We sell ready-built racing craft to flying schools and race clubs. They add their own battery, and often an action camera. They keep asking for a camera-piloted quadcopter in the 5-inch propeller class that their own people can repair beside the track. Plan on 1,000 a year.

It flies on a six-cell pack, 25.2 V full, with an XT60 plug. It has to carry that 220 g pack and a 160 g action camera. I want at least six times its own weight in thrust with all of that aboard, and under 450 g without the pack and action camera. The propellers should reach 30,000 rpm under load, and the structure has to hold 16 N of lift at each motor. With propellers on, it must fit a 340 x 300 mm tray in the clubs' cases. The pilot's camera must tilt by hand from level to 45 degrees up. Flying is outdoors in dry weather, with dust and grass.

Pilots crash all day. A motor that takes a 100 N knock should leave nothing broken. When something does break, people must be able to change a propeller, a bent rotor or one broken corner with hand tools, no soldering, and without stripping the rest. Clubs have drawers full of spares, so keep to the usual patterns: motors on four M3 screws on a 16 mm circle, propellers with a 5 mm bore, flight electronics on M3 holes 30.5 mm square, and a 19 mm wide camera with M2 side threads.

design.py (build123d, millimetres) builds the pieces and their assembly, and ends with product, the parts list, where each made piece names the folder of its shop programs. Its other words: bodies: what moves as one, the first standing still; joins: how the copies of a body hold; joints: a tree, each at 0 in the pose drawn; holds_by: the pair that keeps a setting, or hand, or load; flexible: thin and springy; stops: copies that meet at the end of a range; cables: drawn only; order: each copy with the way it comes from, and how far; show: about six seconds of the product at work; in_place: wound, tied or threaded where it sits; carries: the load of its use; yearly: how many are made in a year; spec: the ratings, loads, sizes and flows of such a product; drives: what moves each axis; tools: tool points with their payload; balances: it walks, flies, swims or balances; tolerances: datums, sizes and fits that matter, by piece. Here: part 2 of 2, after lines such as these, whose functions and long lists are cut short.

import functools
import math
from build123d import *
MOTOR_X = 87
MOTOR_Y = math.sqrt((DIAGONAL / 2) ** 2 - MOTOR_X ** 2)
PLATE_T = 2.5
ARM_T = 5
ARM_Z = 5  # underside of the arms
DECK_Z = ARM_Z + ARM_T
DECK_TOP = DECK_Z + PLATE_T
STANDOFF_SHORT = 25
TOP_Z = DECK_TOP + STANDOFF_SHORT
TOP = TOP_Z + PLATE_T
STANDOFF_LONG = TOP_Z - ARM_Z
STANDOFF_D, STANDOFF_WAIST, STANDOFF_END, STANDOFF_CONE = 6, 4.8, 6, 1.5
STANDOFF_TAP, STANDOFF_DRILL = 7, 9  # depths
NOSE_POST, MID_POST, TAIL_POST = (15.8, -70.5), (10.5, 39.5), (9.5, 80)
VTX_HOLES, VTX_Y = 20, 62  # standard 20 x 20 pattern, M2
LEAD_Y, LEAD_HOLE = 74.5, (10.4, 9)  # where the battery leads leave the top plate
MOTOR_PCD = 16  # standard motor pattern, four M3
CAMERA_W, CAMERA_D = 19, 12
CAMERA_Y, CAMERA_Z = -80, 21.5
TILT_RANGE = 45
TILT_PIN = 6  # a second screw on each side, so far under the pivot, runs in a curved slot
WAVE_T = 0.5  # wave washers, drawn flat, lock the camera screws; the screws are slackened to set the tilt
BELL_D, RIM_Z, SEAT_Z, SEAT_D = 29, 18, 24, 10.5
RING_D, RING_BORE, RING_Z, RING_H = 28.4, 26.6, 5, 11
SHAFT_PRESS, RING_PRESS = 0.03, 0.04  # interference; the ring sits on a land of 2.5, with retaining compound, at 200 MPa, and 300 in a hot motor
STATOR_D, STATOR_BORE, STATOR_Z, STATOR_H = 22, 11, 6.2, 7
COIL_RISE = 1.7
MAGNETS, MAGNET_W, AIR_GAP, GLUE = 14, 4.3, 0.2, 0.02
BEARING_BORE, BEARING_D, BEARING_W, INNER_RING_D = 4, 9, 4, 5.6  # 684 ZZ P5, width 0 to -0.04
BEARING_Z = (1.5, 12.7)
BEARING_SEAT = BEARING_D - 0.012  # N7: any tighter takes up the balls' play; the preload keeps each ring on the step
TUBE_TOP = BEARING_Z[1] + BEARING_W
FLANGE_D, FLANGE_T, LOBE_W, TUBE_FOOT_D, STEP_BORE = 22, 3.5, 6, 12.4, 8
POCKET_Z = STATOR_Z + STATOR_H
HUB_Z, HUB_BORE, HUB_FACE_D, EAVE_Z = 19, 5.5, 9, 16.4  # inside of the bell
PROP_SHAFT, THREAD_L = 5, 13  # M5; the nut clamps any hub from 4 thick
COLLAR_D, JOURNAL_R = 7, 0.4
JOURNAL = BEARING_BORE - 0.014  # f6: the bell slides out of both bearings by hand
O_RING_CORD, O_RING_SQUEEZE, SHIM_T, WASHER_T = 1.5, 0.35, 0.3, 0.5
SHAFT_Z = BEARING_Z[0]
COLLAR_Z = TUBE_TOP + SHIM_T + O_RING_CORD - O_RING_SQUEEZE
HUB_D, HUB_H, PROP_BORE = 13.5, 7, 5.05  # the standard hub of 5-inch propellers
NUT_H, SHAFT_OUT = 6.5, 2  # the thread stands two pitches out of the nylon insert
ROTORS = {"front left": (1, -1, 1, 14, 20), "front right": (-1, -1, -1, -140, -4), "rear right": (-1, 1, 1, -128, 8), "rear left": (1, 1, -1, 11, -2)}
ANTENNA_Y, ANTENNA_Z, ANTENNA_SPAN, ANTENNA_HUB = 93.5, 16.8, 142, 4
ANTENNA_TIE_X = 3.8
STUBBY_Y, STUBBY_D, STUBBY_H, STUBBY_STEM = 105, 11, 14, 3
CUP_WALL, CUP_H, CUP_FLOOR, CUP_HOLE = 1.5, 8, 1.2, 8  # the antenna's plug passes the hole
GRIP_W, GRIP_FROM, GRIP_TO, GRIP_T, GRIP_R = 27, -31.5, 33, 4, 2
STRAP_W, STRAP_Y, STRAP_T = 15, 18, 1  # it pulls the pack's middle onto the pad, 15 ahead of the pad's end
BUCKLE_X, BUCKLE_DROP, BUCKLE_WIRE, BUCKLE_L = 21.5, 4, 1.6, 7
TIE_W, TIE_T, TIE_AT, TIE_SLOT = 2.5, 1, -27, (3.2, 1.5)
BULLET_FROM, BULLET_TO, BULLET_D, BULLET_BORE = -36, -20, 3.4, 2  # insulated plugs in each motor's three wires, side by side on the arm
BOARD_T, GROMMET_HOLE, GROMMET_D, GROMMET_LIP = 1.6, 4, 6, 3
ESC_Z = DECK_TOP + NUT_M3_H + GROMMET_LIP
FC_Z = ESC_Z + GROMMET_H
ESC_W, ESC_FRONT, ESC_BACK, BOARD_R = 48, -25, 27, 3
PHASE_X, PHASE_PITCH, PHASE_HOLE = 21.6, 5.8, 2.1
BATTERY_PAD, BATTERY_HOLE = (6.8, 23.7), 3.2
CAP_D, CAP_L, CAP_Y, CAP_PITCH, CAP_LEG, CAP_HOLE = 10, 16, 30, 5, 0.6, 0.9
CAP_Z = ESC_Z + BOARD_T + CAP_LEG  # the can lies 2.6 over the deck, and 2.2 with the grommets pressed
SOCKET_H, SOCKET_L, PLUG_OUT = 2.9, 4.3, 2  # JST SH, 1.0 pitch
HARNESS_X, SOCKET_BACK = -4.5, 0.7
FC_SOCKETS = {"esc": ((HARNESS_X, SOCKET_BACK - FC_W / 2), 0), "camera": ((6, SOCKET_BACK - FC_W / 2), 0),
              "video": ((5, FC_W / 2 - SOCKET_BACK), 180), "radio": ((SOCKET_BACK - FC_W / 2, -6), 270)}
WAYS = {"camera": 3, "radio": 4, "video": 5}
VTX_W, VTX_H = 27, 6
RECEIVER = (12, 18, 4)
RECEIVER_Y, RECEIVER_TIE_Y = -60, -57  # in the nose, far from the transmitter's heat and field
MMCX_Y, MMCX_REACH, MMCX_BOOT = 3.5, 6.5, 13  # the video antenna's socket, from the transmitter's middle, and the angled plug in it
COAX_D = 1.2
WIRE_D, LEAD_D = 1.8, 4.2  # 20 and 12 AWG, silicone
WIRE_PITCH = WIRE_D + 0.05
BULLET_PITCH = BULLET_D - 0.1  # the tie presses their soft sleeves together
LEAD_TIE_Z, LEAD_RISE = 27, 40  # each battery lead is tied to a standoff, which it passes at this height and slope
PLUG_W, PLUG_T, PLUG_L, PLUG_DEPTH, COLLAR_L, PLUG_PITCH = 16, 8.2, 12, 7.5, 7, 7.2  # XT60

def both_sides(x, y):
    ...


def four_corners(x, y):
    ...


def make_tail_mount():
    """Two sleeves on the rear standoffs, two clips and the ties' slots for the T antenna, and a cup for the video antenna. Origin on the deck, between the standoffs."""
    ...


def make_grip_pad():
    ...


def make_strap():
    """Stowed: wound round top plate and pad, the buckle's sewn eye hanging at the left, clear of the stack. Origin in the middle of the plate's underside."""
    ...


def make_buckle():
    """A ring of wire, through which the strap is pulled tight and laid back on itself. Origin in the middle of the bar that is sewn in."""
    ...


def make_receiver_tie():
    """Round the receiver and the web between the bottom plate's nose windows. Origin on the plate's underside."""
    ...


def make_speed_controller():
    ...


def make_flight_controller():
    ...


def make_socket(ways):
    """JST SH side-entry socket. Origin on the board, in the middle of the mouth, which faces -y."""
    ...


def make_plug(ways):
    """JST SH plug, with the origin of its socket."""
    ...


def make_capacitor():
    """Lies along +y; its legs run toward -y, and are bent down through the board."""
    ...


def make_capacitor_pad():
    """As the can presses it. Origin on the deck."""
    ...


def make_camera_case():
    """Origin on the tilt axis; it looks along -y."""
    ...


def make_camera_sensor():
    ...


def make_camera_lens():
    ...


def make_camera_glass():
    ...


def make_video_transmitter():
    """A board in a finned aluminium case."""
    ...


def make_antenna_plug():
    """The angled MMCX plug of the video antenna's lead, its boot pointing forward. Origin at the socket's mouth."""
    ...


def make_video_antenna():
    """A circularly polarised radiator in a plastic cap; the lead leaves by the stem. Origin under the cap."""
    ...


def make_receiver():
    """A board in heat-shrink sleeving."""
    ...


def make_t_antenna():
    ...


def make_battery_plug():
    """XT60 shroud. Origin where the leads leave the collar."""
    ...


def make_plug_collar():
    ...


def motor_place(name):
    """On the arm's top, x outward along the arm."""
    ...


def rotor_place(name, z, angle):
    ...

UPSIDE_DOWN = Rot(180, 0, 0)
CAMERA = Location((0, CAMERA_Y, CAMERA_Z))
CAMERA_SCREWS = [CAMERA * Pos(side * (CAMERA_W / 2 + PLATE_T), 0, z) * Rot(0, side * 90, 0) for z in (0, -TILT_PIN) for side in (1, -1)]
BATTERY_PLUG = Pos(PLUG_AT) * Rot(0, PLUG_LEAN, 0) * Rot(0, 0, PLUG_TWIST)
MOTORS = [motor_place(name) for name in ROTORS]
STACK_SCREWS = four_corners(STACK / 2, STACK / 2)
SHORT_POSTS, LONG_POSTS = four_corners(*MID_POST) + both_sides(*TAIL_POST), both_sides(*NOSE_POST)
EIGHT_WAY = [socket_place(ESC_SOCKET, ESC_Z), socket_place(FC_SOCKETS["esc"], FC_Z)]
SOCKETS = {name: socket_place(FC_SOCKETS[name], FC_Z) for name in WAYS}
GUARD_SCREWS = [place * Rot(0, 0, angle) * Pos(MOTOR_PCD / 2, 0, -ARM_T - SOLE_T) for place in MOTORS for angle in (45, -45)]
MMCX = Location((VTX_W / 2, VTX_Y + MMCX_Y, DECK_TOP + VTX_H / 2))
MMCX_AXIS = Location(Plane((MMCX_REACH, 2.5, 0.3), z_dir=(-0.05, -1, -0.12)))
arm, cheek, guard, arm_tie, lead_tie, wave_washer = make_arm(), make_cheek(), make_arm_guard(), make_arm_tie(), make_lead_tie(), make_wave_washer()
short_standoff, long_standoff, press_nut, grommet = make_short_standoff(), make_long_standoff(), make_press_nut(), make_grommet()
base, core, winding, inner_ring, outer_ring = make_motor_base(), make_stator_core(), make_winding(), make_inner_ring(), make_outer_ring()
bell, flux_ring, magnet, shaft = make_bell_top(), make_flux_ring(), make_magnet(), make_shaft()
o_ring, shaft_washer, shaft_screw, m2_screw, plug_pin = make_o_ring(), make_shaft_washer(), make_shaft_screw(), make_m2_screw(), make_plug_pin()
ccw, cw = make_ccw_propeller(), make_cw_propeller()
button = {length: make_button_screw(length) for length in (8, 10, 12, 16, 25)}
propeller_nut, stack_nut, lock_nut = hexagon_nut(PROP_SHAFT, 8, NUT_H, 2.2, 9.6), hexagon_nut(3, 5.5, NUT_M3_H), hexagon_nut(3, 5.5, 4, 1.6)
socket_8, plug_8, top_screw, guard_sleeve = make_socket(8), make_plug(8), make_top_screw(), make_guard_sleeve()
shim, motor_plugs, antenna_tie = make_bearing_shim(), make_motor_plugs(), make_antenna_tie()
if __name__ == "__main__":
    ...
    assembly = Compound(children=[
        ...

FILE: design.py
        *[Location((*p, DECK_Z)) * UPSIDE_DOWN * button[8] for p in both_sides(*TAIL_POST)],  # Plate screw, thread lock
        *[Location((*p, TOP)) * top_screw for p in SHORT_POSTS + LONG_POSTS],  # Top screw, thread lock
        *[place * Pos(0, 0, -ARM_T) * guard for place in MOTORS],  # Arm guard
        *[place * guard_sleeve for place in GUARD_SCREWS],  # Guard sleeve
        *[place * motor_plugs for place in MOTORS],  # Motor plugs
        *[place * Pos(TIE_AT, 0, -ARM_T) * arm_tie for place in MOTORS],  # Arm tie
        *[place * Rot(0, 0, angle) * Pos(MOTOR_PCD / 2, 0, -ARM_T) * UPSIDE_DOWN * button[8] for place in MOTORS for angle in (135, -135)],  # Motor screw, thread lock
        *[place * UPSIDE_DOWN * button[10] for place in GUARD_SCREWS],  # Guard screw, thread lock
        *[place * base for place in MOTORS],  # Motor base
        *[place * Pos(0, 0, STATOR_Z) * core for place in MOTORS],  # Stator core
        *[place * Pos(0, 0, STATOR_Z) * winding for place in MOTORS],  # Stator winding
        *[place * Pos(0, 0, z) * outer_ring for place in MOTORS for z in BEARING_Z],  # Bearing outer ring
        *[place * Pos(0, 0, z) * inner_ring for place in MOTORS for z in BEARING_Z],  # Bearing inner ring
        *[rotor_place(name, 0, r[4]) * bell for name, r in ROTORS.items()],  # Bell top
        *[rotor_place(name, RING_Z, 0) * flux_ring for name in ROTORS],  # Flux ring
        *[rotor_place(name, STATOR_Z, r[4] + 360 * k / MAGNETS) * magnet for name, r in ROTORS.items() for k in range(MAGNETS)],  # Rotor magnet
        *[rotor_place(name, 0, 0) * shaft for name in ROTORS],  # Motor shaft
        *[rotor_place(name, (TUBE_TOP + SHIM_T + COLLAR_Z) / 2, 0) * o_ring for name in ROTORS],  # O-ring
        *[rotor_place(name, TUBE_TOP, 0) * shim for name in ROTORS],  # Bearing shim
        *[rotor_place(name, SHAFT_Z - WASHER_T, 0) * shaft_washer for name in ROTORS],  # Shaft washer
        *[rotor_place(name, SHAFT_Z - WASHER_T, 0) * UPSIDE_DOWN * shaft_screw for name in ROTORS],  # Shaft screw, thread lock
        *[rotor_place(name, SEAT_Z, r[3]) * ccw for name, r in ROTORS.items() if r[2] > 0],  # Propeller CCW
        *[rotor_place(name, SEAT_Z, r[3]) * cw for name, r in ROTORS.items() if r[2] < 0],  # Propeller CW
        *[rotor_place(name, SEAT_Z + HUB_H, r[3]) * propeller_nut for name, r in ROTORS.items()],  # Propeller lock nut
        *[Location((*p, DECK_Z)) * UPSIDE_DOWN * button[25] for p in STACK_SCREWS],  # Stack screw
        *[Location((*p, DECK_TOP)) * stack_nut for p in STACK_SCREWS],  # Stack nut, thread lock
        *[Location((*p, z - GROMMET_LIP)) * grommet for z in (ESC_Z, FC_Z) for p in STACK_SCREWS],  # Grommet
        *[Location((*p, FC_Z + BOARD_T + GROMMET_LIP)) * lock_nut for p in STACK_SCREWS],  # Stack lock nut
        Location((0, 0, ESC_Z)) * make_speed_controller(),  # Speed controller board-1
        Location((0, 0, FC_Z)) * make_flight_controller(),  # Flight controller board-1
        *[place * socket_8 for place in EIGHT_WAY],  # Socket 8-way
        *[place * plug_8 for place in EIGHT_WAY],  # Plug 8-way
        SOCKETS["camera"] * make_socket(WAYS["camera"]),  # Socket 3-way-1
        SOCKETS["camera"] * make_plug(WAYS["camera"]),  # Plug 3-way-1
        SOCKETS["radio"] * make_socket(WAYS["radio"]),  # Socket 4-way-1
        SOCKETS["radio"] * make_plug(WAYS["radio"]),  # Plug 4-way-1
        SOCKETS["video"] * make_socket(WAYS["video"]),  # Socket 5-way-1
        SOCKETS["video"] * make_plug(WAYS["video"]),  # Plug 5-way-1
        Location((0, CAP_Y, CAP_Z)) * make_capacitor(),  # Capacitor-1
        Location((0, CAP_Y + CAP_L / 2, DECK_TOP)) * make_capacitor_pad(),  # Capacitor pad-1
        CAMERA * make_camera_case(),  # Camera case-1
        CAMERA * make_camera_sensor(),  # Camera sensor-1
        CAMERA * make_camera_lens(),  # Camera lens-1
        CAMERA * make_camera_glass(),  # Camera glass-1
        *[place * wave_washer for place in CAMERA_SCREWS],  # Wave washer
        *[place * Pos(0, 0, WAVE_T) * m2_screw for place in CAMERA_SCREWS],  # Camera screw
        Location((0, VTX_Y, DECK_TOP)) * make_video_transmitter(),  # Video transmitter-1
        *[Location((x, VTX_Y + y, DECK_Z)) * UPSIDE_DOWN * m2_screw for x, y in four_corners(VTX_HOLES / 2, VTX_HOLES / 2)],  # Transmitter screw, thread lock
        MMCX * make_antenna_plug(),  # Antenna plug-1
        Location((0, STUBBY_Y, DECK_TOP + CUP_FLOOR)) * make_video_antenna(),  # Video antenna-1
        Location((0, RECEIVER_Y, ARM_Z)) * make_receiver(),  # Receiver-1
        Location((0, RECEIVER_TIE_Y, ARM_Z - PLATE_T), 90) * make_receiver_tie(),  # Receiver tie-1
        Location((0, TAIL_POST[1], DECK_TOP)) * make_tail_mount(),  # Tail mount-1
        Location((0, ANTENNA_Y, ANTENNA_Z)) * make_t_antenna(),  # T antenna-1
        *[Location((*p, DECK_TOP)) * antenna_tie for p in both_sides(ANTENNA_TIE_X, ANTENNA_Y)],  # Antenna tie
        Location((0, 0, TOP)) * make_grip_pad(),  # Grip pad-1
        Location((0, STRAP_Y, TOP_Z)) * make_strap(),  # Battery strap-1
        Location((BUCKLE_X, STRAP_Y, TOP_Z - BUCKLE_DROP)) * make_buckle(),  # Strap buckle-1
        *[Location((*p, LEAD_TIE_Z)) * Rot(LEAD_RISE / 2 - 45, 0, 0) * Rot(90, 0, 0) * Rot(0, 0, 90) * lead_tie for p in both_sides(MID_POST[0] - LEAD_D / 2, MID_POST[1])],  # Lead tie
        BATTERY_PLUG * make_battery_plug(),  # Battery plug-1
        BATTERY_PLUG * make_plug_collar(),  # Plug collar-1
        *[BATTERY_PLUG * Pos(side * PLUG_PITCH / 2, 0, COLLAR_L) * plug_pin for side in (1, -1)],  # Plug pin
    ])


def copies(piece, *numbers):
    return [f"{piece}-{n}" for n in numbers]


def first(piece, count):
    return copies(piece, *range(1, count + 1))


def tapped(d, pitch, start, end):
    return {"male": False, "d": d, "pitch": pitch, "from": list(start), "to": list(end)}


def magnets_of(n):
    return copies("Rotor magnet", *range((n - 1) * MAGNETS + 1, n * MAGNETS + 1))


def cable(d, finish, *points):
    """Through points (place, direction) of the frame, or (place, direction, body)."""
    return {"d": d, "finish": finish, "through": [[p[2] if len(p) > 2 else "frame", [round(v, 2) for v in p[0]], [round(v, 3) for v in p[1]]] for p in points]}


def along(place, point, direction):
    """A point and a direction given in the coordinates of a placed piece."""
    at = (place * Pos(point)).position
    return tuple(at), tuple((place * Pos(Vector(point) + Vector(direction))).position - at)


def motor_wire(name, k):
    """From the stator along the arm, and in a loop to its pad. k = 0 is the wire nearest the craft's middle."""
    side, end = ROTORS[name][:2]
    place, lane = motor_place(name), (k - 1) * side * end
    pad_y, pad_z = (k + 0.5) * PHASE_PITCH, ESC_Z + BOARD_T + WIRE_D / 2
    frame = lambda point, direction: ((side * point[0], end * point[1], point[2]), (side * direction[0], end * direction[1], direction[2]))
    if end < 0 and side < 0:
        loop = [((36 - 1.8 * k, 38 + 1.4 * k, 12.2 + 1.4 * k), (-0.6, -1, 0.05)), ((31.5 - 1.8 * k, 23 + 2.5 * k, 14.5 + 2.2 * k), (-0.15, -1, 0.3)), ((28.5 - 1.5 * k, pad_y + 6.5, pad_z - 0.4 + 0.3 * k), (-0.45, -1, 0.25))]
    elif end < 0:
        loop = [((38.5 - 2.6 * k, 37 + 0.8 * k, 15 + 1.2 * k), (-0.3, -1, 0.3)), ((32.5 - 2 * k, 16 + 4 * k, 19.8), (-0.4, -1, 0.1))]
    else:
        loop = [((32 - 1.5 * k, 39 + 2.5 * k, 13.5 + 2.6 * k), (-0.75, -0.65, 0.2)), ((28.5 - 1.9 * k, 26 + 2.5 * k, 18.5 + 1.5 * k), (-0.05, -1, 0.1)), ((27.8 - 1.7 * k, pad_y + 8, pad_z + 0.3 * k), (-0.2, -1, 0))]
    return cable(WIRE_D, "black rubber",
                 along(place, (-7.7, lane * WIRE_PITCH, STATOR_Z - COIL_RISE - WIRE_D / 2), (-1, 0, -0.5)),
                 *[along(place, (x, lane * BULLET_PITCH, BULLET_D / 2), (-1, 0, 0)) for x in (BULLET_TO, BULLET_FROM)],
                 *[frame(*p) for p in loop], frame((PHASE_X, pad_y, pad_z), (-1, -0.6, 0)))


def battery_lead(side):
    """Plus is the bright lead, at -x and the plug's square end."""
    x, beside = side * (LEAD_D / 2 + 0.1), side * (MID_POST[0] - (STANDOFF_WAIST + LEAD_D) / 2)
    return cable(LEAD_D, "#b3202c rubber" if side < 0 else "#6e1a22 rubber",
                 ((side * BATTERY_PAD[0], BATTERY_PAD[1], ESC_Z + BOARD_T + LEAD_D / 2), (0, 1, 0)), ((side * 7, CAP_Y + 2, CAP_Z + 2.1), (0, 1, 0.2)),
                 ((beside, MID_POST[1], LEAD_TIE_Z), (-side * 0.1, 1, math.tan(math.radians(LEAD_RISE)))), ((x, 61, TOP_Z - 7), (0, 1, 0)), ((x, LEAD_Y + 0.5, TOP + 4.5), (0.05, 0.05, 1)), along(BATTERY_PLUG, (side * PLUG_PITCH / 2, 0, 0), (0, 0, 1)))


def from_plug(place, ways, k):
    return along(place, (k - (ways - 1) / 2, -PLUG_OUT, SOCKET_H / 2), (0, -1, 0))


def into_plug(place, ways, k):
    return along(place, (k - (ways - 1) / 2, -PLUG_OUT, SOCKET_H / 2), (0, 1, 0))


def stack_wire(k, colour):
    x = HARNESS_X + k - 3.5
    return cable(0.8, f"{colour} rubber", from_plug(EIGHT_WAY[0], 8, k), ((x, ESC_FRONT - 6, (ESC_Z + FC_Z) / 2 + BOARD_T + SOCKET_H / 2), (0, 0, 1)), into_plug(EIGHT_WAY[1], 8, k))


def camera_wire(k, colour):
    """Its bow is the slack for the tilt."""
    x, z = k - 1, FC_Z + BOARD_T + SOCKET_H / 2
    return cable(0.8, f"{colour} rubber", from_plug(SOCKETS["camera"], WAYS["camera"], k), ((x + 4, -39, z + 3.5), (-0.15, -1, -0.3)),
                 ((x + 1, -60, CAMERA_Z - 7), (0, -1, 0)), (*along(CAMERA, (x, CAMERA_D / 2, -3), (0, -1, 0)), "camera"))


def video_wire(k, colour):
    x = 2 - k
    return cable(0.8, f"{colour} rubber", from_plug(SOCKETS["video"], WAYS["video"], k), ((12 + x, 30, FC_Z + 2), (0.9, 1, -0.3)), ((17.5 + x, 39, 21), (0, 1, -0.6)),
                 ((9.5 + x, VTX_Y - VTX_W / 2, DECK_TOP + VTX_H / 2), (-0.7, 1, -0.2)))


def radio_wire(k, colour):
    """Down at the right, forward between the boards' edges, and through between the front standoffs."""
    x, z = k - 1.5, (ESC_Z + BOARD_T + FC_Z) / 2 + 1
    return cable(0.8, f"{colour} rubber", from_plug(SOCKETS["radio"], WAYS["radio"], k), ((-22.3, FC_SOCKETS["radio"][0][1] - x - 0.5, FC_Z + 1), (0, -0.3, -1)), ((-21, -15, z + 0.85 * x), (0.15, -1, 0)),
                 ((0.7 * x - 15, 0.4 * x - 29, z - 1 + 0.4 * x), (1, -0.9, -0.4)), ((x - 2, -41, DECK_TOP + 4), (0.1, -1, -0.6)),
                 ((x + 1, RECEIVER_Y + RECEIVER[1] / 2, ARM_Z + RECEIVER[2] - 1), (0.2, -1, -0.8)))


def radio_lead():
    """From the receiver along the deck, beside the capacitor and over the transmitter to the T antenna."""
    low, high = DECK_TOP + COAX_D / 2 + 0.1, DECK_TOP + VTX_H + 2
    return cable(COAX_D, "black rubber", ((-4, RECEIVER_Y + RECEIVER[1] / 2, ARM_Z + RECEIVER[2] - 0.6), (0, 0.6, 1)), ((-5.5, -43, low + 0.5), (-0.1, 1, 0)), ((-6.3, -30, low), (0, 1, 0)),
                 ((-6.3, 32, low), (0, 1, 0)), ((-6, VTX_Y - VTX_W / 2 + 2, high), (0.1, 1, 0.15)), ((0, VTX_Y + VTX_W / 2, high - 0.5), (0, 1, -0.2)), ((0, ANTENNA_Y - 7, ANTENNA_Z), (0, 1, 0)))


def video_lead():
    """From the plug's boot round the deck's edge, aft under the deck, and up into the antenna's stem."""
    z = DECK_Z - 3
    return cable(COAX_D, "black rubber", along(MMCX * MMCX_AXIS, (0, 0, MMCX_BOOT), (0, 0, 1)), ((17.8, 50, 10.5), (-0.5, 0, -1)), ((13, 56, z), (-0.5, 1, 0)),
                 ((0, STUBBY_Y - 6, z - 1), (0, 1, 0)), ((0, STUBBY_Y, DECK_TOP + CUP_FLOOR - STUBBY_STEM), (0, 0, 1)))


def motor_steps(n):
    """Each bell, with its magnets cured in, is balanced to G6.3 (0.04 g mm) with epoxy putty in the ring's skirt; the putty is left off"""
    lower, upper = 2 * n - 1, 2 * n
    return [{"group": f"bell {n}", "steps": [{"put": [f"Bell top-{n}"]}, {"put": [f"Motor shaft-{n}"], "from": [0, 0, -1], "travel": 30},
                                             {"put": [f"Flux ring-{n}"], "from": [0, 0, -1], "travel": 30}, {"put": magnets_of(n), "from": [0, 0, -1], "travel": 20},
                                             up([f"O-ring-{n}"]), up([f"Bearing shim-{n}"])]},
            {"group": f"motor {n}", "steps": [{"put": [f"Motor base-{n}"]},
                                              {"put": [f"Bearing outer ring-{lower}", f"Bearing inner ring-{lower}"], "from": [0, 0, -1], "travel": 10},
                                              {"put": [f"Bearing outer ring-{upper}", f"Bearing inner ring-{upper}"], "from": [0, 0, 1], "travel": 10},
                                              {"put": [f"Stator core-{n}", f"Stator winding-{n}"], "from": [0, 0, 1], "travel": 20},
                                              {"put": [f"@bell {n}"], "from": [0, 0, 1], "travel": 25},
                                              *[{"put": [f"{piece}-{n}"], "from": [0, 0, -1], "travel": 10} for piece in ("Shaft washer", "Shaft screw, thread lock")]]},
            {"put": [f"@motor {n}"], "from": [0, 0, 1], "travel": 30}]


def down(names, travel=40):
    return {"put": names, "from": [0, 0, 1], "travel": travel}


def up(names, travel=30):
    return {"put": names, "from": [0, 0, -1], "travel": travel}


def plugged(name, place):
    return {"put": [name], "from": list(along(place, (0, 0, 0), (0, -1, 0))[1]), "travel": 5}


PROPELLERS = ["Propeller CCW-1", "Propeller CW-1", "Propeller CCW-2", "Propeller CW-2"]
CAMERA_PARTS = ["Camera case-1", "Camera sensor-1", "Camera lens-1", "Camera glass-1"]
FC_SOCKET_COPIES = ["Socket 8-way-2", *[f"Socket {ways}-way-1" for ways in WAYS.values()]]
PLUG_PARTS = ["Battery plug-1", "Plug collar-1", "Plug pin-1", "Plug pin-2"]
PHENOLIC = {"material": "phenolic laminate", "finish": "#1e1f21 plastic"}
# 35 A and 842 W are the stator's peak, for seconds; it is sold with its three 20 AWG leads
STATOR = "wound stator for brushless outrunner motor 2207, 1855 KV, 12 slots, 25.2 V 35 A 842 W, sensorless"
FPV_CAMERA = "FPV camera 19 x 19, 1/3 inch sensor, 2.1 mm M12 lens, 5 to 20 V 1.1 W"
LENS_THREAD = tapped(12, 0.5, (0, -CAMERA_D / 2 - 3, 0), (0, -2, 0))  # standard M12 x 0.5 lens mount
XT60 = "XT60 battery plug with collar, 60 A"
STRAP = "hook-and-loop battery strap 15 x 250 with buckle"  # plate, pad and a six-cell pack take 156 to 177 of it
TIE = {"bought": "cable tie 2.5 x 100, nylon, 80 N", "material": "pa66", "finish": "black plastic", "flexible": True}
BLACK_STEEL = "blackened steel"

product = {
    "name": "FPV racing quadcopter",
    "yearly": 1000,
    "pieces": {
        "Bottom plate": {"folder": "bottom_plate", **PHENOLIC},
        "Deck": {"folder": "deck", **PHENOLIC},
        "Top plate": {"folder": "top_plate", "material": PHENOLIC["material"], "finish": "#2c2d30 plastic"},
        "Arm": {"folder": "arm", "material": "carbon fibre laminate", "finish": "#1e1f21 plastic"},
        "Camera cheek": {"folder": "cheek", **PHENOLIC},
        **{f"{size} standoff": {"folder": f"{size.lower()}_standoff", "material": "aluminium 6061-T6", "finish": "black anodised",
                                "threads": [tapped(3, 0.5, (0, 0, 0), (0, 0, STANDOFF_TAP)), tapped(3, 0.5, (0, 0, length), (0, 0, length - STANDOFF_TAP))]}
           for size, length in (("Short", STANDOFF_SHORT), ("Long", STANDOFF_LONG))},
        "Arm guard": {"folder": "arm_guard", "material": "TPU", "finish": "#232325 plastic"},
        "Tail mount": {"folder": "tail_mount", "material": "TPU", "finish": "#232325 plastic"},
        "Grip pad": {"folder": "grip_pad", "material": "foam", "finish": "black rubber"},
        "Motor base": {"folder": "motor_base", "material": "aluminium 7075-T6", "finish": "black anodised"},
        "Bell top": {"folder": "bell_top", "material": "aluminium 7075-T6", "finish": "aluminium"},
        "Flux ring": {"folder": "flux_ring", "material": "structural steel S355", "finish": "#19191b paint"},
        "Motor shaft": {"folder": "motor_shaft", "material": "alloy steel 42CrMo4", "finish": "black nickel"},
        "Propeller CCW": {"folder": "propeller_ccw", "material": "PC", "finish": "#1690bd plastic"},
        "Propeller CW": {"folder": "propeller_cw", "material": "PC", "finish": "#1690bd plastic"},
        "Speed controller board": {"folder": "speed_controller", "material": "FR4", "finish": "black"},
        "Flight controller board": {"folder": "flight_controller", "material": "FR4", "finish": "black"},
        "Stator core": {"bought": STATOR, "material": "electrical steel", "finish": "grey steel", "grams": 8.3},
        "Stator winding": {"bought": STATOR, "material": "copper", "finish": "copper", "grams": 4.5},
        "Rotor magnet": {"bought": "arc magnet N52H, 7 x 4.3 x 2.1", "material": "neodymium", "finish": "nickel", "grams": 0.46},
        "Bearing outer ring": {"bought": "BEARING 684"},
        "Bearing inner ring": {"bought": "BEARING 684"},
        "O-ring": {"bought": "ORING 4x1.5"},
        "Bearing shim": {"bought": "shim ring 4 x 7 x 0.3, stainless steel", "material": "stainless steel", "finish": "stainless steel", "grams": 0.06},
        "Shaft washer": {"bought": "ISO7089 M2.5"},
        "Shaft screw, thread lock": {"bought": "ISO7380 M2.5x5"},
        "Propeller lock nut": {"bought": "flanged nylon-insert lock nut M5, aluminium", "material": "aluminium", "finish": "black anodised", "grams": 0.7, "threads": [tapped(PROP_SHAFT, 0.8, (0, 0, 0), (0, 0, NUT_H))]},
        "Press nut": {"bought": "broaching nut M3 with knurled shank, for laminate, KF2-M3", "material": "steel", "finish": "zinc steel", "grams": 0.3, "threads": [tapped(3, 0.5, (0, 0, 1.5), (0, 0, -1.5))]},
        "Top screw, thread lock": {"bought": "countersunk socket screw DIN 7991 M3x8", "material": "steel", "finish": BLACK_STEEL, "grams": 0.45,
                                   "threads": [{**tapped(3, 0.5, (0, 0, -1.7), (0, 0, -8)), "male": True}]},
        "Guard sleeve": {"bought": "headed compression limiter M3 x 2, aluminium", "material": "aluminium", "finish": "black anodised", "grams": 0.08},
        "Arm screw, thread lock": {"bought": "ISO7380 M3x12", "finish": BLACK_STEEL},
        "Root screw, thread lock": {"bought": "ISO7380 M3x16", "finish": BLACK_STEEL},
        "Plate screw, thread lock": {"bought": "ISO7380 M3x8", "finish": BLACK_STEEL},
        "Motor screw, thread lock": {"bought": "ISO7380 M3x8", "finish": BLACK_STEEL},
        "Guard screw, thread lock": {"bought": "ISO7380 M3x10", "finish": BLACK_STEEL},
        "Stack screw": {"bought": "ISO7380 M3x25", "finish": BLACK_STEEL},
        "Stack nut, thread lock": {"bought": "ISO4032 M3"},
        "Stack lock nut": {"bought": "ISO10511 M3"},
        "Camera screw": {"bought": "ISO4762 M2x5", "finish": BLACK_STEEL},
        "Wave washer": {"bought": "DIN137 M2", "finish": BLACK_STEEL},
        "Transmitter screw, thread lock": {"bought": "ISO4762 M2x5", "finish": BLACK_STEEL},
        "Grommet": {"bought": "silicone stack grommet M3 for a 4 mm hole", "material": "silicone", "finish": "black rubber", "grams": 0.12},
        "Arm tie": {**TIE, "grams": 0.2},
        "Lead tie": {**TIE, "grams": 0.15},
        "Receiver tie": {**TIE, "grams": 0.15},
        "Antenna tie": {**TIE, "grams": 0.1},
        "Motor plugs": {"bought": "set of three bullet plugs and sockets 2 mm, insulated, for 20 AWG, 15 A lasting, 35 A for 10 s", "material": "brass", "finish": "black rubber", "grams": 1.5},
        "Battery strap": {"bought": STRAP, "material": "fabric", "finish": "#2a2a2c rubber", "grams": 3.5, "flexible": True},
        "Strap buckle": {"bought": STRAP, "material": "steel", "finish": BLACK_STEEL, "grams": 0.8},
        **{f"Socket {n}-way": {"bought": f"JST SH socket SM0{n}B-SRSS-TB", "material": "PA6", "finish": "white plastic", "grams": n * 0.025} for n in (*WAYS.values(), 8)},
        **{f"Plug {n}-way": {"bought": f"JST SH plug SHR-0{n}V-S", "material": "PBT", "finish": "white plastic", "grams": n * 0.02} for n in (*WAYS.values(), 8)},
        "Capacitor pad": {"bought": "double-sided foam mounting pad 8 x 14 x 3", "material": "foam", "finish": "black rubber", "grams": 0.05},
        "Capacitor": {"bought": "electrolytic capacitor 680 uF 35 V, low ESR, 10 x 16", "material": "aluminium", "finish": "black plastic", "grams": 2.1},
        "Camera case": {"bought": FPV_CAMERA, "material": "aluminium", "finish": "#38383b paint", "grams": 4.5,
                        "threads": [tapped(2, 0.4, (s * CAMERA_W / 2, 0, z), (s * (CAMERA_W / 2 - 3.2), 0, z)) for s in (1, -1) for z in (0, -TILT_PIN)] + [LENS_THREAD]},
        "Camera sensor": {"bought": FPV_CAMERA, "material": "FR4", "finish": "green plastic", "grams": 1.5},
        "Camera lens": {"bought": FPV_CAMERA, "material": "aluminium", "finish": "black plastic", "grams": 4.4, "threads": [{**LENS_THREAD, "male": True}]},
        "Camera glass": {"bought": FPV_CAMERA, "material": "glass", "finish": "clear", "grams": 0.1},
        "Video transmitter": {"bought": "video transmitter 5.8 GHz 800 mW, 7 to 26 V 4 W, 20 x 20", "material": "aluminium", "finish": "black anodised", "grams": 8,
                              "threads": [tapped(2, 0.4, (*p, 0), (*p, 4)) for p in four_corners(VTX_HOLES / 2, VTX_HOLES / 2)]},
        "Video antenna": {"bought": "stubby antenna 5.8 GHz RHCP, 11 x 14, with a lead of 85", "material": "PC", "finish": "black plastic", "grams": 1.4},
        "Antenna plug": {"bought": "angled MMCX plug with boot", "material": "brass", "finish": "black rubber", "grams": 0.7},
        "Receiver": {"bought": "radio receiver 915 MHz in heat-shrink, 5 V 0.5 W", "material": "FR4", "finish": "black plastic", "grams": 1.5},
        "T antenna": {"bought": "T dipole antenna 915 MHz, U.FL lead of 150", "material": "TPU", "finish": "black rubber", "grams": 3.4},
        "Battery plug": {"bought": XT60, "material": "PA6", "finish": "#e3b21c plastic", "grams": 2.2},
        "Plug collar": {"bought": XT60, "material": "PA6", "finish": "#5d5a58 plastic", "grams": 0.7},
        "Plug pin": {"bought": XT60, "material": "brass", "finish": "gold", "grams": 0.9},
    },
    "bodies": {
        "frame": ["Bottom plate-1"],
        **{f"{name} rotor": [*[f"{piece}-{n}" for piece in ("Motor shaft", "Bell top", "Flux ring", "O-ring", "Bearing shim", "Shaft washer", "Shaft screw, thread lock", "Propeller lock nut")],
                             PROPELLERS[n - 1], *copies("Bearing inner ring", 2 * n - 1, 2 * n), *magnets_of(n)] for n, name in enumerate(ROTORS, 1)},
        "camera": [*CAMERA_PARTS, *first("Camera screw", 4), *first("Wave washer", 4)],
    },
    "joins": [
        *[[f"Press nut-{n}", "Deck-1", "press"] for n in range(1, 5)],
        *[[f"Bearing outer ring-{n}", f"Motor base-{(n + 1) // 2}", "press"] for n in range(1, 9)],
        *[[f"{a}-{n}", f"{b}-{n}", how] for n in range(1, 5) for a, b, how in (("Stator core", "Motor base", "glue"), ("Motor shaft", "Bell top", "press"), ("Flux ring", "Bell top", "press"))],
        *[[name, f"Flux ring-{n}", "glue"] for n in range(1, 5) for name in magnets_of(n)],
        ["Socket 8-way-1", "Speed controller board-1", "solder"], ["Capacitor-1", "Speed controller board-1", "solder"],
        *[[name, "Flight controller board-1", "solder"] for name in FC_SOCKET_COPIES],
        *[[name.replace("Socket", "Plug"), name, "press"] for name in ["Socket 8-way-1", *FC_SOCKET_COPIES]],
        ["Capacitor pad-1", "Deck-1", "glue"], ["Capacitor-1", "Capacitor pad-1", "glue"],
        *[[f"Arm tie-{n}", f"{piece}-{n}", "tie"] for n in range(1, 5) for piece in ("Arm", "Motor plugs")],
        *[[f"Antenna tie-{n}", name, "tie"] for n in (1, 2) for name in ("T antenna-1", "Tail mount-1")],
        *[[f"Lead tie-{n}", f"Short standoff-{n}", "tie"] for n in (1, 2)],
        ["Receiver tie-1", "Receiver-1", "tie"], ["Receiver tie-1", "Bottom plate-1", "tie"], ["Battery strap-1", "Top plate-1", "tie"],
        ["Camera glass-1", "Camera lens-1", "glue"], ["Camera sensor-1", "Camera case-1", "glue"],
        ["Antenna plug-1", "Video transmitter-1", "press"],  # an MMCX plug snaps in by its spring ring
        ["T antenna-1", "Tail mount-1", "snap"], ["Video antenna-1", "Tail mount-1", "press"], ["Grip pad-1", "Top plate-1", "glue"],
        *[["Tail mount-1", name, "press"] for name in copies("Short standoff", 5, 6)],
    ],
    "joints": [
        *[{"name": name, "type": "hinge", "on": "frame", "moves": f"{name} rotor", "at": [r[0] * MOTOR_X, r[1] * MOTOR_Y, DECK_Z + STATOR_Z], "axis": [0, 0, r[2]]} for name, r in ROTORS.items()],
        {"name": "camera tilt", "type": "hinge", "on": "frame", "moves": "camera", "at": [0, CAMERA_Y, CAMERA_Z], "axis": [-1, 0, 0], "range": [0, TILT_RANGE],
         "holds_by": ["Camera case-1", "Camera cheek-1"]},
    ],
    "stops": [{"joint": "camera tilt", "at": at, "between": ["Camera screw-3", "Camera cheek-1"]} for at in (0, TILT_RANGE)],
    # 5.1 mN m an ampere: 14 A lasting, 35 A at peak; 30,000 rpm under load. Hovering with the payload takes 11,000 rpm and 0.02 N m
    "drives": [{"joint": name, "by": [f"Stator core-{n}", f"Flux ring-{n}"], "rated": 0.07, "peak": 0.18, "speed": 180000} for n, name in enumerate(ROTORS, 1)],
    # A pack of 220 g under the strap, and an action camera of 160 g. That comes with the pilot's wedge mount, which is tied through the slots and eyes
    # and lifts it 10 or more over the plate; the blades reach 1 over it
    "tools": [{"on": "Grip pad-1", "at": [0, -10, TOP + GRIP_T], "payload_kg": 0.38}],
    "carries": [{"on": ["Grip pad-1"], "newtons": 29}],
    "balances": True,
    "tolerances": {
        "Motor base": {"features": [*[{"at": [0, 0, z + BEARING_W / 2], "d": BEARING_SEAT, "size": "JS6"} for z in BEARING_Z],
                                    *[{"at": [(STEP_BORE + BEARING_D) / 4, 0, z], "place": 0.02} for z in (BEARING_Z[0] + BEARING_W, BEARING_Z[1])]]},
        "Motor shaft": {"datums": [[COLLAR_D / 2 - 0.5, 0, COLLAR_Z]],
                        "features": [{"at": [0, 0, BEARING_Z[1]], "d": JOURNAL, "size": "js6"}, {"at": [0, 0, HUB_Z + 1], "d": HUB_BORE + SHAFT_PRESS, "size": "js6"},
                                     {"at": [JOURNAL / 2 - 0.5, 0, SHAFT_Z], "place": 0.02}]},
        "Bell top": {"features": [{"at": [0, 0, HUB_Z + 1], "d": HUB_BORE, "size": "H7"}, {"at": [0, 0, POCKET_Z + 1], "d": RING_BORE + RING_PRESS, "size": "js6"}]},
        "Flux ring": {"features": [{"at": [0, 0, RING_H / 2], "d": RING_BORE, "size": "H7"}]},
    },
    # Rails
    #   25.2 V, 60 A lasting and 140 A in bursts: six-cell pack, XT60, two 12 AWG leads, speed controller and its capacitor; 1 A on through the 8-way harness
    #     the pack is the pilot's and is not drawn; there is no fuse; the speed controller is cooled by the air that passes through the open body
    #     its bridges and shunts lose 6 W at 14 A a motor (25 K in flight), and 41 W at 35 A (30 K more in a burst of 10 s)
    #   10 V, 0.3 A and 3.3 V, 0.05 A: regulators on the speed controller, for its gate drivers and controllers
    #   9 V, 0.7 A: converter on the flight controller, for the video transmitter and the camera
    #   5 V, 0.7 A: converter on the flight controller, for the receiver
    #   3.3 V, 0.2 A: from 5 V or USB, each through a diode, for the controller, the inertial sensor and the overlay chip
    # Loads
    #   each motor: its own bridge of six MOSFETs of 40 V and 2.3 milliohms, three 20 AWG wires with a plug in each; the rotor's position is read from them. There is no brake, encoder or fan
    #   camera: a 3-way harness; video transmitter: a 5-way harness; receiver: a 4-way harness; a coaxial lead from each of the last two to its antenna
    #   stop: the radio's arming switch and the failsafe end the throttle signals; the XT60 is the disconnect
    "cables": [
        *[motor_wire(name, k) for name in ROTORS for k in range(3)],
        battery_lead(1), battery_lead(-1),
        *[stack_wire(k, colour) for k, colour in enumerate(["red", "black", "yellow", "green", "white", "white", "white", "white"])],
        *[camera_wire(k, colour) for k, colour in enumerate(["red", "black", "yellow"])],
        *[video_wire(k, colour) for k, colour in enumerate(["red", "black", "yellow", "black", "green"])],
        *[radio_wire(k, colour) for k, colour in enumerate(["red", "black", "white", "yellow"])],
        radio_lead(), video_lead(),
    ],

    "order": [
        {"group": "deck", "steps": [{"put": ["Deck-1"]}, down(first("Press nut", 4), 10), up(first("Stack screw", 4)), down(first("Stack nut, thread lock", 4), 30)]},
        # The frame is built in a nest that backs the screws' heads and carries the motor pads; the root screws pilot arms, deck and standoffs
        {"put": ["Bottom plate-1"]}, up(first("Root screw, thread lock", 4)), *[down([name]) for name in first("Arm", 4)], down(["@deck"]),
        down(first("Short standoff", 4)), up(first("Arm screw, thread lock", 4)),
        up(first("Plate screw, thread lock", 4)), down(copies("Short standoff", 5, 6)), down(first("Long standoff", 2)),
        *[step for n in range(1, 5) for step in motor_steps(n)],
        up(first("Motor screw, thread lock", 8)), up(first("Arm guard", 4)), up(first("Guard sleeve", 8)), up(first("Guard screw, thread lock", 8)),
        {"group": "speed controller", "steps": [{"put": ["Speed controller board-1"]}, down(["Socket 8-way-1", "Capacitor-1"], 15), down(first("Grommet", 4), 10)]},
        down(["Capacitor pad-1"]), down(["@speed controller"]), down(first("Motor plugs", 4), 10), {"put": first("Arm tie", 4), "in_place": "tied"},
        {"group": "flight controller", "steps": [{"put": ["Flight controller board-1"]}, down(FC_SOCKET_COPIES, 10), down(copies("Grommet", 5, 6, 7, 8), 10)]},
        down(["@flight controller"]), down(first("Stack lock nut", 4), 15),
        down(["Video transmitter-1"]), up(first("Transmitter screw, thread lock", 4)), down(["Receiver-1"]), {"put": ["Receiver tie-1"], "in_place": "tied"},
        down(["Tail mount-1"]), down(["T antenna-1"], 15), {"put": first("Antenna tie", 2), "in_place": "tied"},
        down(["Video antenna-1"], 15), {"put": ["Antenna plug-1"], "from": [1, 0, 0], "travel": 10},
        down(PLUG_PARTS, 10), {"put": first("Lead tie", 2), "in_place": "tied"},  # the plug comes in on the speed controller's leads, and is bent up only now
        *[plugged(f"Plug 8-way-{n}", place) for n, place in enumerate(EIGHT_WAY, 1)], *[plugged(f"Plug {WAYS[name]}-way-1", place) for name, place in SOCKETS.items()],
        {"group": "camera", "steps": [{"put": CAMERA_PARTS},
                                      *[{"put": names, "from": [side, 0, 0], "travel": 10} for n, side in ((1, 1), (2, -1)) for names in (copies("Camera cheek", n), copies("Wave washer", n, n + 2), copies("Camera screw", n, n + 2))]]},
        down(["@camera"]), down(["Top plate-1"], 20), down(first("Top screw, thread lock", 8), 15),
        down(["Grip pad-1"], 10), {"put": ["Battery strap-1", "Strap buckle-1"], "in_place": "wound"},
        down(PROPELLERS, 25), down(first("Propeller lock nut", 4), 15),
    ],
    "show": [
        {"move": {"camera tilt": 30}, "seconds": 1},
        {"move": {name: 360 for name in ROTORS}, "seconds": 1.2},
        {"move": {name: 3240 for name in ROTORS}, "seconds": 3, "steady": True},
        {"move": {**{name: 3600 for name in ROTORS}, "camera tilt": 0}, "seconds": 1},
    ],
    "spec": {"grams": 400, "volts": 25.2, "rpm": 30000, "use": "outdoor",
             "loads": [{"on": f"Motor base-{n}", "newtons": 16, "way": [0, 0, 1]} for n in range(1, 5)]},
}
